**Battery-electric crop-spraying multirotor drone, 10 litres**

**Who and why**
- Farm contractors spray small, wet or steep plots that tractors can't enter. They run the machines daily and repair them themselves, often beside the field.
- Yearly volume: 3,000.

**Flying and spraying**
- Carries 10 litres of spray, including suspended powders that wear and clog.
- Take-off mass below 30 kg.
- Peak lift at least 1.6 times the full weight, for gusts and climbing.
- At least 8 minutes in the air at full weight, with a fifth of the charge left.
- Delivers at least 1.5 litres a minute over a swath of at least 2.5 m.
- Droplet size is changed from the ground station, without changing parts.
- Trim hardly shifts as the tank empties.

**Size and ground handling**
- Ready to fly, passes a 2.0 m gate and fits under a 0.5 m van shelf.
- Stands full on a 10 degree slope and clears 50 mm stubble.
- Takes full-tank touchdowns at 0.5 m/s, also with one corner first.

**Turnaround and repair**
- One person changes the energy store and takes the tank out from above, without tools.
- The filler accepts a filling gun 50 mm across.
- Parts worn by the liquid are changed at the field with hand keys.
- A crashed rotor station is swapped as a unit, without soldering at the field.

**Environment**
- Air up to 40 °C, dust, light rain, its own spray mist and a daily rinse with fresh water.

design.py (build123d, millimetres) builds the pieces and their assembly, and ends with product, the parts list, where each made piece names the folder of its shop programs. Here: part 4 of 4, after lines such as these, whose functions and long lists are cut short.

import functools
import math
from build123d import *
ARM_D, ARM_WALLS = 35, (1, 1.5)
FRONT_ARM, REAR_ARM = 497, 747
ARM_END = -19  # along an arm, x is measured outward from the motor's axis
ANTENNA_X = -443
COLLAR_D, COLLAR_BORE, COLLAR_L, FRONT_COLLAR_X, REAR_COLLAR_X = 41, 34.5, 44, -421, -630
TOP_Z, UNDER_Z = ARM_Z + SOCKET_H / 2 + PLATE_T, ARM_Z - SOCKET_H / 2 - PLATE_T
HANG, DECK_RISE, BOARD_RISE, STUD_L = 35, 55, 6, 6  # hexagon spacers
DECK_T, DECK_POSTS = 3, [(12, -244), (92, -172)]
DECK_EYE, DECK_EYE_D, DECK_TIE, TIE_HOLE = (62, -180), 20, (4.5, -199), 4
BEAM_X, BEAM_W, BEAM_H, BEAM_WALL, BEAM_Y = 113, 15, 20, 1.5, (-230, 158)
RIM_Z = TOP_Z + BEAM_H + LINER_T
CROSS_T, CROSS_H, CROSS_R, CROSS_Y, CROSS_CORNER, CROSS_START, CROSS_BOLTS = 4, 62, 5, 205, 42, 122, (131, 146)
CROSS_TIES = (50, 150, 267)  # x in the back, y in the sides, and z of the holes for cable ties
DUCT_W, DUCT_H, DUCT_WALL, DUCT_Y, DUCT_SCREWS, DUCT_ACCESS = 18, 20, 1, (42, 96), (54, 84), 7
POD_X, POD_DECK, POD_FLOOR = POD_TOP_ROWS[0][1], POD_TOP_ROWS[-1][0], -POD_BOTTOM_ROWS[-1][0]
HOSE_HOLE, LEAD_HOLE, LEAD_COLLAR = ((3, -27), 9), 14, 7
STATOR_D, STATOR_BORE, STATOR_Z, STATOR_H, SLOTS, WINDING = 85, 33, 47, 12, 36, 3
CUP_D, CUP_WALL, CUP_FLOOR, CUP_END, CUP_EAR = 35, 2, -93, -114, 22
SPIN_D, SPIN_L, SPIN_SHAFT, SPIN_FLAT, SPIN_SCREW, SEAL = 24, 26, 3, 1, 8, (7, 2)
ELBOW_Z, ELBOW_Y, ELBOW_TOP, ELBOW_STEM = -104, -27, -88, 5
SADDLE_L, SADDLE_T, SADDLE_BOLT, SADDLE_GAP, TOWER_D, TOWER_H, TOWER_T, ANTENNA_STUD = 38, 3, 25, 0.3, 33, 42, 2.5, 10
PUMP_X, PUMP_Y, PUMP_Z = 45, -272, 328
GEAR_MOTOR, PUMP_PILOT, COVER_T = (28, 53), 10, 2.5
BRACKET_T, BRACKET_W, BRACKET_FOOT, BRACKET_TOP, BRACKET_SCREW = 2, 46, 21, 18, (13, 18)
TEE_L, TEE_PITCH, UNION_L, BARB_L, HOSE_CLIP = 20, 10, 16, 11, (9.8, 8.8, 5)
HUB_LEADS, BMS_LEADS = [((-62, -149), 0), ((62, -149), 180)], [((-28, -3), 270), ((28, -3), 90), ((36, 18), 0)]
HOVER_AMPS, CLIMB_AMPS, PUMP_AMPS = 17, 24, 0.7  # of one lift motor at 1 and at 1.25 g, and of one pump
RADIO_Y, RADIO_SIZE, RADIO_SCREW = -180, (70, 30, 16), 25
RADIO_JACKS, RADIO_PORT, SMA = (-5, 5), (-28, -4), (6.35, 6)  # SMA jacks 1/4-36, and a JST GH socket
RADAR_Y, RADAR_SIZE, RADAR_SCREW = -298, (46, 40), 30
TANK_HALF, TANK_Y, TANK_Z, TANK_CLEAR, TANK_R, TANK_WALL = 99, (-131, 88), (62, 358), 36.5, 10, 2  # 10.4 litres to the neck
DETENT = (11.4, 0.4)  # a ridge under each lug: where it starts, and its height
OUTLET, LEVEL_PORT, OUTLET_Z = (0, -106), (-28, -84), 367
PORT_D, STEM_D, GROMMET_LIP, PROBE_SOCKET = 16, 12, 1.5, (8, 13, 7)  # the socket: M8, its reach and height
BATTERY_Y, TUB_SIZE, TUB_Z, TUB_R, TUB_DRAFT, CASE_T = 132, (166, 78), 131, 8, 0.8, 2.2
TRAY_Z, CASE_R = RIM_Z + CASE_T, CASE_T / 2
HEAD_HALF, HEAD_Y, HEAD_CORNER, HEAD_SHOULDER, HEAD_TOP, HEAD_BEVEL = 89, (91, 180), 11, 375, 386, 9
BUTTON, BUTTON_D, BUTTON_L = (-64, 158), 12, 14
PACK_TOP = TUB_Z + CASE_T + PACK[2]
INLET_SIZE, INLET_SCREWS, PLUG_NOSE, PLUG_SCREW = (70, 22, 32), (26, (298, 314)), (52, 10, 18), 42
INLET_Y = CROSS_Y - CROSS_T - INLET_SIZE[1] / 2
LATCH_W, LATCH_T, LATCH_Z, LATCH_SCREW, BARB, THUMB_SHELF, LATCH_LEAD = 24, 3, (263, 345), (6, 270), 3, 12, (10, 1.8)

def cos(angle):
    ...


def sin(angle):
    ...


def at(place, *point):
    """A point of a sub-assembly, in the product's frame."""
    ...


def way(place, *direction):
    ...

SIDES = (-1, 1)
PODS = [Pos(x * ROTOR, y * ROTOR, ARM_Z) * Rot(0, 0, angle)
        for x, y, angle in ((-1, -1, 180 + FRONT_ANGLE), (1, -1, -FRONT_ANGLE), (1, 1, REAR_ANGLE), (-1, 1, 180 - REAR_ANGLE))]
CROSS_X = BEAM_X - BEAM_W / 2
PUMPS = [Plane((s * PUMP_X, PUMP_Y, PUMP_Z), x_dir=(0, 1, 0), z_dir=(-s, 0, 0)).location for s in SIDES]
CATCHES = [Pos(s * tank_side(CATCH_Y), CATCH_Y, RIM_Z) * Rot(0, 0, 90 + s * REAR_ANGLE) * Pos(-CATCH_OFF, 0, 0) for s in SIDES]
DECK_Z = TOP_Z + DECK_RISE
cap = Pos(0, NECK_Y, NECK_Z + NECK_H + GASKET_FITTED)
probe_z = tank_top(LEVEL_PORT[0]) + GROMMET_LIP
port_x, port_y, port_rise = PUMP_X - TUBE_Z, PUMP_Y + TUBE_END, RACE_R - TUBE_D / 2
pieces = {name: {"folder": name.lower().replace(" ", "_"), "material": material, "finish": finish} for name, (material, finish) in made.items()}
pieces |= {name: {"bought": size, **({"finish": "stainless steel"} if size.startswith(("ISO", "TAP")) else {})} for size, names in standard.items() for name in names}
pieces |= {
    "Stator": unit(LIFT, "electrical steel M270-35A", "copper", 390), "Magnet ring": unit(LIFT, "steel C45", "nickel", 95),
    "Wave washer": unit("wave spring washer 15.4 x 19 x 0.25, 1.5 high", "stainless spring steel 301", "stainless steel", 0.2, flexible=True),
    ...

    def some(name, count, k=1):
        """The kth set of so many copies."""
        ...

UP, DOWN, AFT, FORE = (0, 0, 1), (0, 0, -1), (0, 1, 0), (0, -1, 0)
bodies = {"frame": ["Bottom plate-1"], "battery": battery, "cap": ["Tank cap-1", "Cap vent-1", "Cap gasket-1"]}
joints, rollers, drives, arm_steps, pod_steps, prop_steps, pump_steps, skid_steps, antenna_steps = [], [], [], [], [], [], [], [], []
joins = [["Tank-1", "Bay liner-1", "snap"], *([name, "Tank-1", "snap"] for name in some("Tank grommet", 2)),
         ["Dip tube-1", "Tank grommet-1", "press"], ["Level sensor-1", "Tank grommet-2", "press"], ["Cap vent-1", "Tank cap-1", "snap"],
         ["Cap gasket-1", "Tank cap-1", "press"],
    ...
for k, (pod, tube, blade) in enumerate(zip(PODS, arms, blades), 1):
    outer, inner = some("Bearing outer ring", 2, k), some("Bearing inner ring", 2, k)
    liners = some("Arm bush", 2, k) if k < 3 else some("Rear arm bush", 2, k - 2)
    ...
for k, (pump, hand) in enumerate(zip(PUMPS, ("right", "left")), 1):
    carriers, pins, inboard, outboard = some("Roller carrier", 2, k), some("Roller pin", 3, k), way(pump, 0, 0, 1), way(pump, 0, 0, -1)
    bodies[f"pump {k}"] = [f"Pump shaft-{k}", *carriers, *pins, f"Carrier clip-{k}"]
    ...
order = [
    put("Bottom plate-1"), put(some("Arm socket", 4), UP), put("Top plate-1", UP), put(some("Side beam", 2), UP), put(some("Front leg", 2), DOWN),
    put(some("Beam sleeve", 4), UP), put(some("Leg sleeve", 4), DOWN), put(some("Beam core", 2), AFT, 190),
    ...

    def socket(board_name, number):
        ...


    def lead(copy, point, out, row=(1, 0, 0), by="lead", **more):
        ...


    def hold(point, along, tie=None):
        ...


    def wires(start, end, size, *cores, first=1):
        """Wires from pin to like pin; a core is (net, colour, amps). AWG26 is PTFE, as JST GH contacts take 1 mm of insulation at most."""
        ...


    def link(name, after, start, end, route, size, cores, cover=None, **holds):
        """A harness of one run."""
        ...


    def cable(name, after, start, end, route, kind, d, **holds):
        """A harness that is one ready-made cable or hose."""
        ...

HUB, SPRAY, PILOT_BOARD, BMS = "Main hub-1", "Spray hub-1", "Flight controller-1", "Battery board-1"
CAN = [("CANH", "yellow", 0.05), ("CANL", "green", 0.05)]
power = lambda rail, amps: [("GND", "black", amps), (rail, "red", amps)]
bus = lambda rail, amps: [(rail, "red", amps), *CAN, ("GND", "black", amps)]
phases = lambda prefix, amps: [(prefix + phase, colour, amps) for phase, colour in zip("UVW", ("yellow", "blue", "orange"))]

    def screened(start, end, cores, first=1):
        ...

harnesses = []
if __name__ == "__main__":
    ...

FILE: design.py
    for k, (pod, s, rear) in enumerate(zip(PODS, (-1, 1, 1, -1), (0, 0, 1, 1)), 1):
        esc, out, across, mouth = f"Speed controller-{k}", way(pod, 1, 0, 0), way(pod, 0, 1, 0), ARM_END - (FRONT_ARM, REAR_ARM)[rear]
        tee = (s * (port_x + (rear - 0.5) * TEE_PITCH), port_y + TEE_L, PUMP_Z - port_rise)
        harnesses += [
            link(f"Motor {k}", f"Heat sink screw-{4 * k}", lead(f"Stator-{k}", at(pod, 35, 0, STATOR_Z - WINDING), DOWN, across, pitch=5), socket(esc, 2),
                 [69], "AWG12", phases("", 24)),
            link(f"Atomizer {k}", f"Lamp lens-{k}", lead(f"Atomizer motor-{k}", at(pod, 0, 0, CUP_FLOOR + SPIN_L), UP, out), socket(esc, 4),
                 [90, at(pod, -1, 1, -45), at(pod, -21, 12, -39)], "AWG24", phases("SPIN_", 0.8)),
            # Threaded and soldered on the bench; its plugs and hose are pushed home once the arm is in.
            {"name": f"Arm {k}", "after": f"Heat sink screw-{4 * k}",
             "ends": {"xt60": socket(HUB, 2 + k) | {"after": "Hub screw-1"}, "bus": socket(HUB, 6 + k) | {"after": "Hub screw-1"}, "supply": socket(esc, 1), "can": socket(esc, 3),
                      "tee": lead(f"Hose tee-{1 + (s > 0)}", tee, AFT, by="fitting", after="Bracket screw-1"),
                      "nozzle": lead(f"Hose elbow-{k}", at(pod, 0, ELBOW_Y, ELBOW_TOP), UP, by="fitting", after=f"@atomizer {k}")},
             "holds": {"root": hold(at(pod, mouth + 20, 0, 0), out), "tip": hold(at(pod, ARM_END - 10, 0, 0), out)},
             "runs": [["xt60", (75, 82)[rear], "root"], ["bus", 100, "root"], {"via": ["root", ARM_END - mouth - 20, "tip"], "cover": "braid"},
                      ["tee", 100, [s * 50, -158, 293], "root"] if rear else ["tee", 150, [s * 18, -162, 290], [s * 28, -188, 272], "root"],
                      ["tip", 85, at(pod, 2, 5, 3), at(pod, 16, 24, 2), "supply"], ["tip", 50, at(pod, -12, 12, 2), "can"],
                      ["tip", 149, at(pod, -4, -5, 6), at(pod, 13, -22, -3), at(pod, 11, -31, -24), at(pod, *HOSE_HOLE[0], POD_FLOOR), "nozzle"]],
             "wires": wires("xt60", "supply", "AWG12", *power(f"ARM{k}>VBAT", HOVER_AMPS)),
             "cables": [{"kind": "white PU hose 6x4", "d": 6, "from": "tee", "to": "nozzle"}, screened("bus", "can", [*CAN, ("GND", "black", 0.05)])]}]

    for k, (s, pod, j) in enumerate(zip(SIDES, PODS[:1:-1], (2, 1)), 1):
        duct_z, under_beam, under_plate, out = TOP_Z - DUCT_H / 2 - 1, RIM_Z - CROSS_H - 6, at(pod, -714, 0, -33), way(pod, 1, 0, 0)
        main = {"name": f"Main leads {k}", "after": "Hub screw-1",
                "ends": {"socket": lead("Battery socket-1", (s * 20, INLET_Y, RIM_Z - INLET_SIZE[2]), DOWN), "hub": socket(HUB, k)},
                "holds": {"rear": hold((s * CROSS_TIES[0], CROSS_Y - 7, under_beam), (s, 0, 0), "Crossbeam-1"), "side": hold((s * (CROSS_X + 4), CROSS_TIES[1], under_beam), FORE, "Crossbeam-1"),
                          "arm": hold(at(pod, -688, 0, -24), way(pod, -1, 0, 0), f"Rear arm-{j}")},
                "runs": [{"via": ["socket", 54, "rear", 87, "side"], "cover": "braid"},
                         {"via": ["side", 261, *([s * BEAM_X, y, duct_z] for y in (DUCT_Y[1], DUCT_Y[0] - 8)), [s * 112, -16, 260], "arm"], "cover": "braid"}],
                "wires": wires("socket", "hub", "AWG8", *power("VBAT", 2 * HOVER_AMPS))}
        if s < 0:
            main["ends"]["bus"], main["holds"]["fork"] = socket(HUB, 11), hold(at(pod, -735, 0, -32), way(pod, -1, 0, 0))
            main["runs"] += [{"via": ["arm", 50, under_plate, "fork", 60, "hub"], "cover": "braid"}, ["fork", 95, [-48, -152, 246], "bus"]]
            main["cables"] = [screened("socket", "bus", CAN, 3)]
        else:
            main["runs"].append({"via": ["arm", 110, under_plate, at(pod, -735, 0, -32), "hub"], "cover": "braid"})
        taps = [f"CELL{i}" if i else "GND" for i in range(6 * k - 6, 6 * k + 1)]
        plus, minus = ("red", "blue")[::-s]  # the pumps face each other, so the second motor is wired to run backward
        jacks = [(s * (RADIO_SIZE[0] / 2 + SMA[1]), RADIO_Y + y, DECK_Z + DECK_T + RADIO_SIZE[2] / 2) for y in RADIO_JACKS]
        for kind, z, jack in zip(("RTK", "Link"), (1, -1), jacks):
            # The lead leaves its clamp by the tunnel and is tied along the arm's inner side.
            round_arm = lambda x, angle, r=21: at(pod, x, s * r * sin(angle), z * r * cos(angle))
            mast, root = (hold(round_arm(x + 3 * z, 80, ARM_D / 2 + 1), out, f"Rear arm-{j}") for x in (ANTENNA_X - 70, REAR_COLLAR_X + 20))
            harnesses.append(cable(
                f"{kind} lead {k}", "Deck screw-1", lead(f"{kind} antenna-{j}", at(pod, ANTENNA_X, 0, z * (TOWER_H - 9)), (0, 0, -z)),
                lead("Radio-1", jack, (s, 0, 0), AFT, "SMA", keyed="coloured sleeve"),
                [86 - 3 * z, *(round_arm(ANTENNA_X - x, angle) for x, angle in ((SADDLE_L / 2, 0), (32, 15), (44, 45), (56, 70))), "mast", 98, "root",
                 129 + 2 * z, at(pod, -680, s * 26, 4 + 2 * z), at(pod, -702, s * (15 - 3 * z), 21), "plate", 138, [s * 64, -150, 312], [s * 66, jack[1], DECK_Z - 10]],
                "black RG178 coax", 1.8, mast=mast, root=root,
                plate={"by": "tape", "on": "Top plate-1", **hold((s * (84 + 3 * z), -98, TOP_Z + 1), way(pod, -1, 0, 0))}))
        harnesses += [
            main,
            link(f"Pump {k}", "Spray hub screw-1", lead(f"Pump motor-{k}", at(PUMPS[k - 1], 0, 0, -BRACKET_T - GEAR_MOTOR[1]), (s, 0, 0), UP), socket(SPRAY, 1 + k),
                 [122, [s * 105, -293, 328], [s * 55, -318, 338]], "AWG24",
                 [("VSPRAY", plus, PUMP_AMPS), (f"PUMP{k}", minus, PUMP_AMPS), ("+5V", "orange", 0.01), (f"HALL{k}", "white", 0.01), ("GND", "black", 0.01)], "braid"),
            link(f"Pack {k}", BMS, lead(f"Cell pack-{k}", (s * 67, BATTERY_Y + BMS_LEADS[0][0][1], PACK_TOP), UP, (0, s, 0), pitch=14), socket(BMS, k), [80], "AWG6",
                 [(net, colour, 4 * HOVER_AMPS) for net, colour in zip(taps[::6], ("black", "red"))]),
            link(f"Balance {k}", BMS, lead(f"Cell pack-{k}", (s * 67, BATTERY_Y - 21, PACK_TOP), UP, (0, -s, 0)), socket(BMS, 3 + k), [48], "AWG24",
                 [*((net, "white", 0.1) for net in taps), *((net, "blue", 0.01) for net in (("TS1", "GND"), ("TS3", "GROUP2"))[k - 1])])]

    harnesses += [
        link("Battery output", BMS, lead("Battery plug-1", (24, INLET_Y, TRAY_Z + 6), UP, pitch=14), socket(BMS, 3), [70], "AWG6",
             [("RETURN", "black", 4 * HOVER_AMPS), ("VBAT", "red", 4 * HOVER_AMPS)]),
        link("Battery data", BMS, lead("Battery plug-1", (39, INLET_Y, TRAY_Z + 6), UP, AFT), socket(BMS, 6), [50], "AWG26", CAN, "twisted"),
        link("Button", BMS, lead("Power button-1", (*BUTTON, HEAD_TOP - BUTTON_L), DOWN), socket(BMS, 7), [105], "AWG26", [("BUTTON", "white", 0.01), ("PRESSED", "white", 0.01)]),
        link("Radar", "Radar screw-1", lead("Height radar-1", (0, RADAR_Y + 10, UNDER_Z - HANG), UP), socket(HUB, 14), [90, [14, -262, 240]], "AWG26", bus("+12V", 0.13), "twisted"),
        link("Spray feed", "Deck spacer-1", socket(HUB, 12), socket(SPRAY, 1), [105, [-6, -229, 295], "post", 95, [-4, -275, 335]], "AWG22", bus("VSPRAY", 1.5), "twisted",
             post=hold((5 - DECK_POSTS[0][0], DECK_POSTS[0][1] + 2, 320), UP, "Deck spacer-4")),
        link("Controller feed", "Controller screw-1", socket(HUB, 13), socket(PILOT_BOARD, 1), [105, [13, -229, 295], "post", 110, [35, -230, 333], [57, -228, 368]], "AWG26",
             bus("+12V", 0.3), "twisted", post=hold((DECK_POSTS[0][0], DECK_POSTS[0][1] + 5, 318), UP, "Deck spacer-1")),
        link("Radio", "Controller screw-1", socket(PILOT_BOARD, 2), lead("Radio-1", (RADIO_PORT[0], RADIO_Y + RADIO_PORT[1], DECK_Z + DECK_T + RADIO_SIZE[2]), UP, FORE, "JST GH 6"),
             [70], "AWG26", [("+5V", "red", 0.4), *((net, "white", 0.01) for net in ("RTK_TX", "RTK_RX", "LINK_TX", "LINK_RX")), ("GND", "black", 0.4)]),
        link("Level probe", "@tank", lead("Level sensor-1", (LEVEL_PORT[0], LEVEL_PORT[1] - PROBE_SOCKET[1], probe_z + PROBE_SOCKET[2]), FORE, by="M8 3"), socket(SPRAY, 4),
             [105, [-28, -142, 355], [-20, -153, 338], [-4, -175, 342], "deck", 130, [0, -260, 345]], "AWG26",
             [("+5V", "red", 0.01), ("LEVEL", "white", 0.01), ("GND", "black", 0.01)], "sleeve", deck=hold((0, DECK_TIE[1], DECK_Z - 2), FORE, "Deck-1")),
        *(cable(f"Suction {k}", "@tank", lead("Dip tube-1", (s * 7, OUTLET[1] - 16, OUTLET_Z), FORE, by="fitting"),
                lead(f"Hose union-{k}", (s * port_x, port_y + UNION_L, PUMP_Z + port_rise), AFT, by="fitting"), [84, [s * 21, -162, 349]], "white PU hose 8x5", 8)
          for k, s in enumerate(SIDES, 1))]

    product = {
        "name": "Crop-spraying quadcopter, 10 litres",
        "yearly": 3000,
        "balances": True,
        "pieces": pieces,
        "bodies": bodies,
        "joins": joins,
        "limbs": [{"name": "latch", "of": "Battery latch-1", "box": [[-LATCH_W, LATCH_SCREW[1] + 8, -LATCH_T - THUMB_SHELF - 1], [LATCH_W, LATCH_Z[1] + 1, BARB + 1]],
                   "at": [0, CROSS_Y + LATCH_T / 2, LATCH_SCREW[1] + 8], "axis": [-1, 0, 0], "range": [0, 4.5]}],
        "joints": [*joints, *rollers,
                   {"name": "cap", "type": "turn-slide", "on": "frame", "moves": "cap", "at": at(cap, 0, 0, 0), "axis": UP, "range": {"slide": [-DETENT[1], 0], "turn": [0, 90]},
                    "after": {"cap.slide": -DETENT[1]}, "holds_by": ["Cap gasket-1", "Tank-1"]},
                   *({"name": f"catch {k}", "type": "hinge", "on": "frame", "moves": f"catch {k}", "at": at(place, 0, 0, 0), "axis": UP,
                      "holds_by": [f"Catch washer-{k}", f"Tank catch-{k}"]} for k, place in enumerate(CATCHES, 1)),
                   # Seated, the battery is held by its latch; the hand holds it on the way out.
                   {"name": "battery", "type": "slide", "on": "frame", "moves": "battery", "at": [0, BATTERY_Y, RIM_Z], "axis": UP, "range": [0, 220],
                    "comes_out": True, "holds_by": "hand", "after": {"latch": 4.5}}],
        "stops": [{"joint": "battery", "at": 0, "between": ["Battery tub-1", "Bay liner-1"]},
                  *({"joint": "cap.turn", "at": end, "between": ["Tank cap-1", "Tank-1"]} for end in (0, 90))],
        "bends": [["Cap gasket-1", "Tank-1"]],
        "drives": drives,
        "tools": [{"on": "Tank-1", "at": [0, -8, sum(TANK_Z) / 2], "payload_kg": 10}],
        "carries": [{"on": ["Tank-1"], "newtons": 100}],
        "harnesses": harnesses,
        "order": order,
        "show": [{"move": {"latch": 4.5}, "seconds": 0.2}, {"move": {"battery": 130}, "seconds": 0.7}, {"move": {"battery": 0}, "seconds": 0.7}, {"move": {"latch": 0}, "seconds": 0.2},
                 {"move": {f"rotor {k}": 360 for k in (1, 2, 3, 4)}, "light": True, "seconds": 1.2},
                 {"move": {joint["name"]: {"rotor": 2880, "disc": 4320, "pump": 1080}[joint["name"].split()[0]] for joint in joints}, "seconds": 4, "steady": True}],
        # The mass is an estimate: 26.5 kg at take-off less 10 litres.
        "spec": {"grams": 16500, "volts": 44.4, "watts": 3000,
                 "flows": [{"of": "water", "bar": 0, "in": [*OUTLET, TANK_Z[0] + 8], "out": [7, OUTLET[1] - 15, OUTLET_Z], "bore": 4},
                           {"of": "water", "bar": 0, "in": at(PODS[0], 0, ELBOW_Y, ELBOW_TOP - 1), "out": at(PODS[0], 0, -9, CUP_END + 1), "bore": 1}],
                 "loads": [{"on": name, "newtons": 123, "way": UP} for name in some("Motor bell", 4)]},
    }
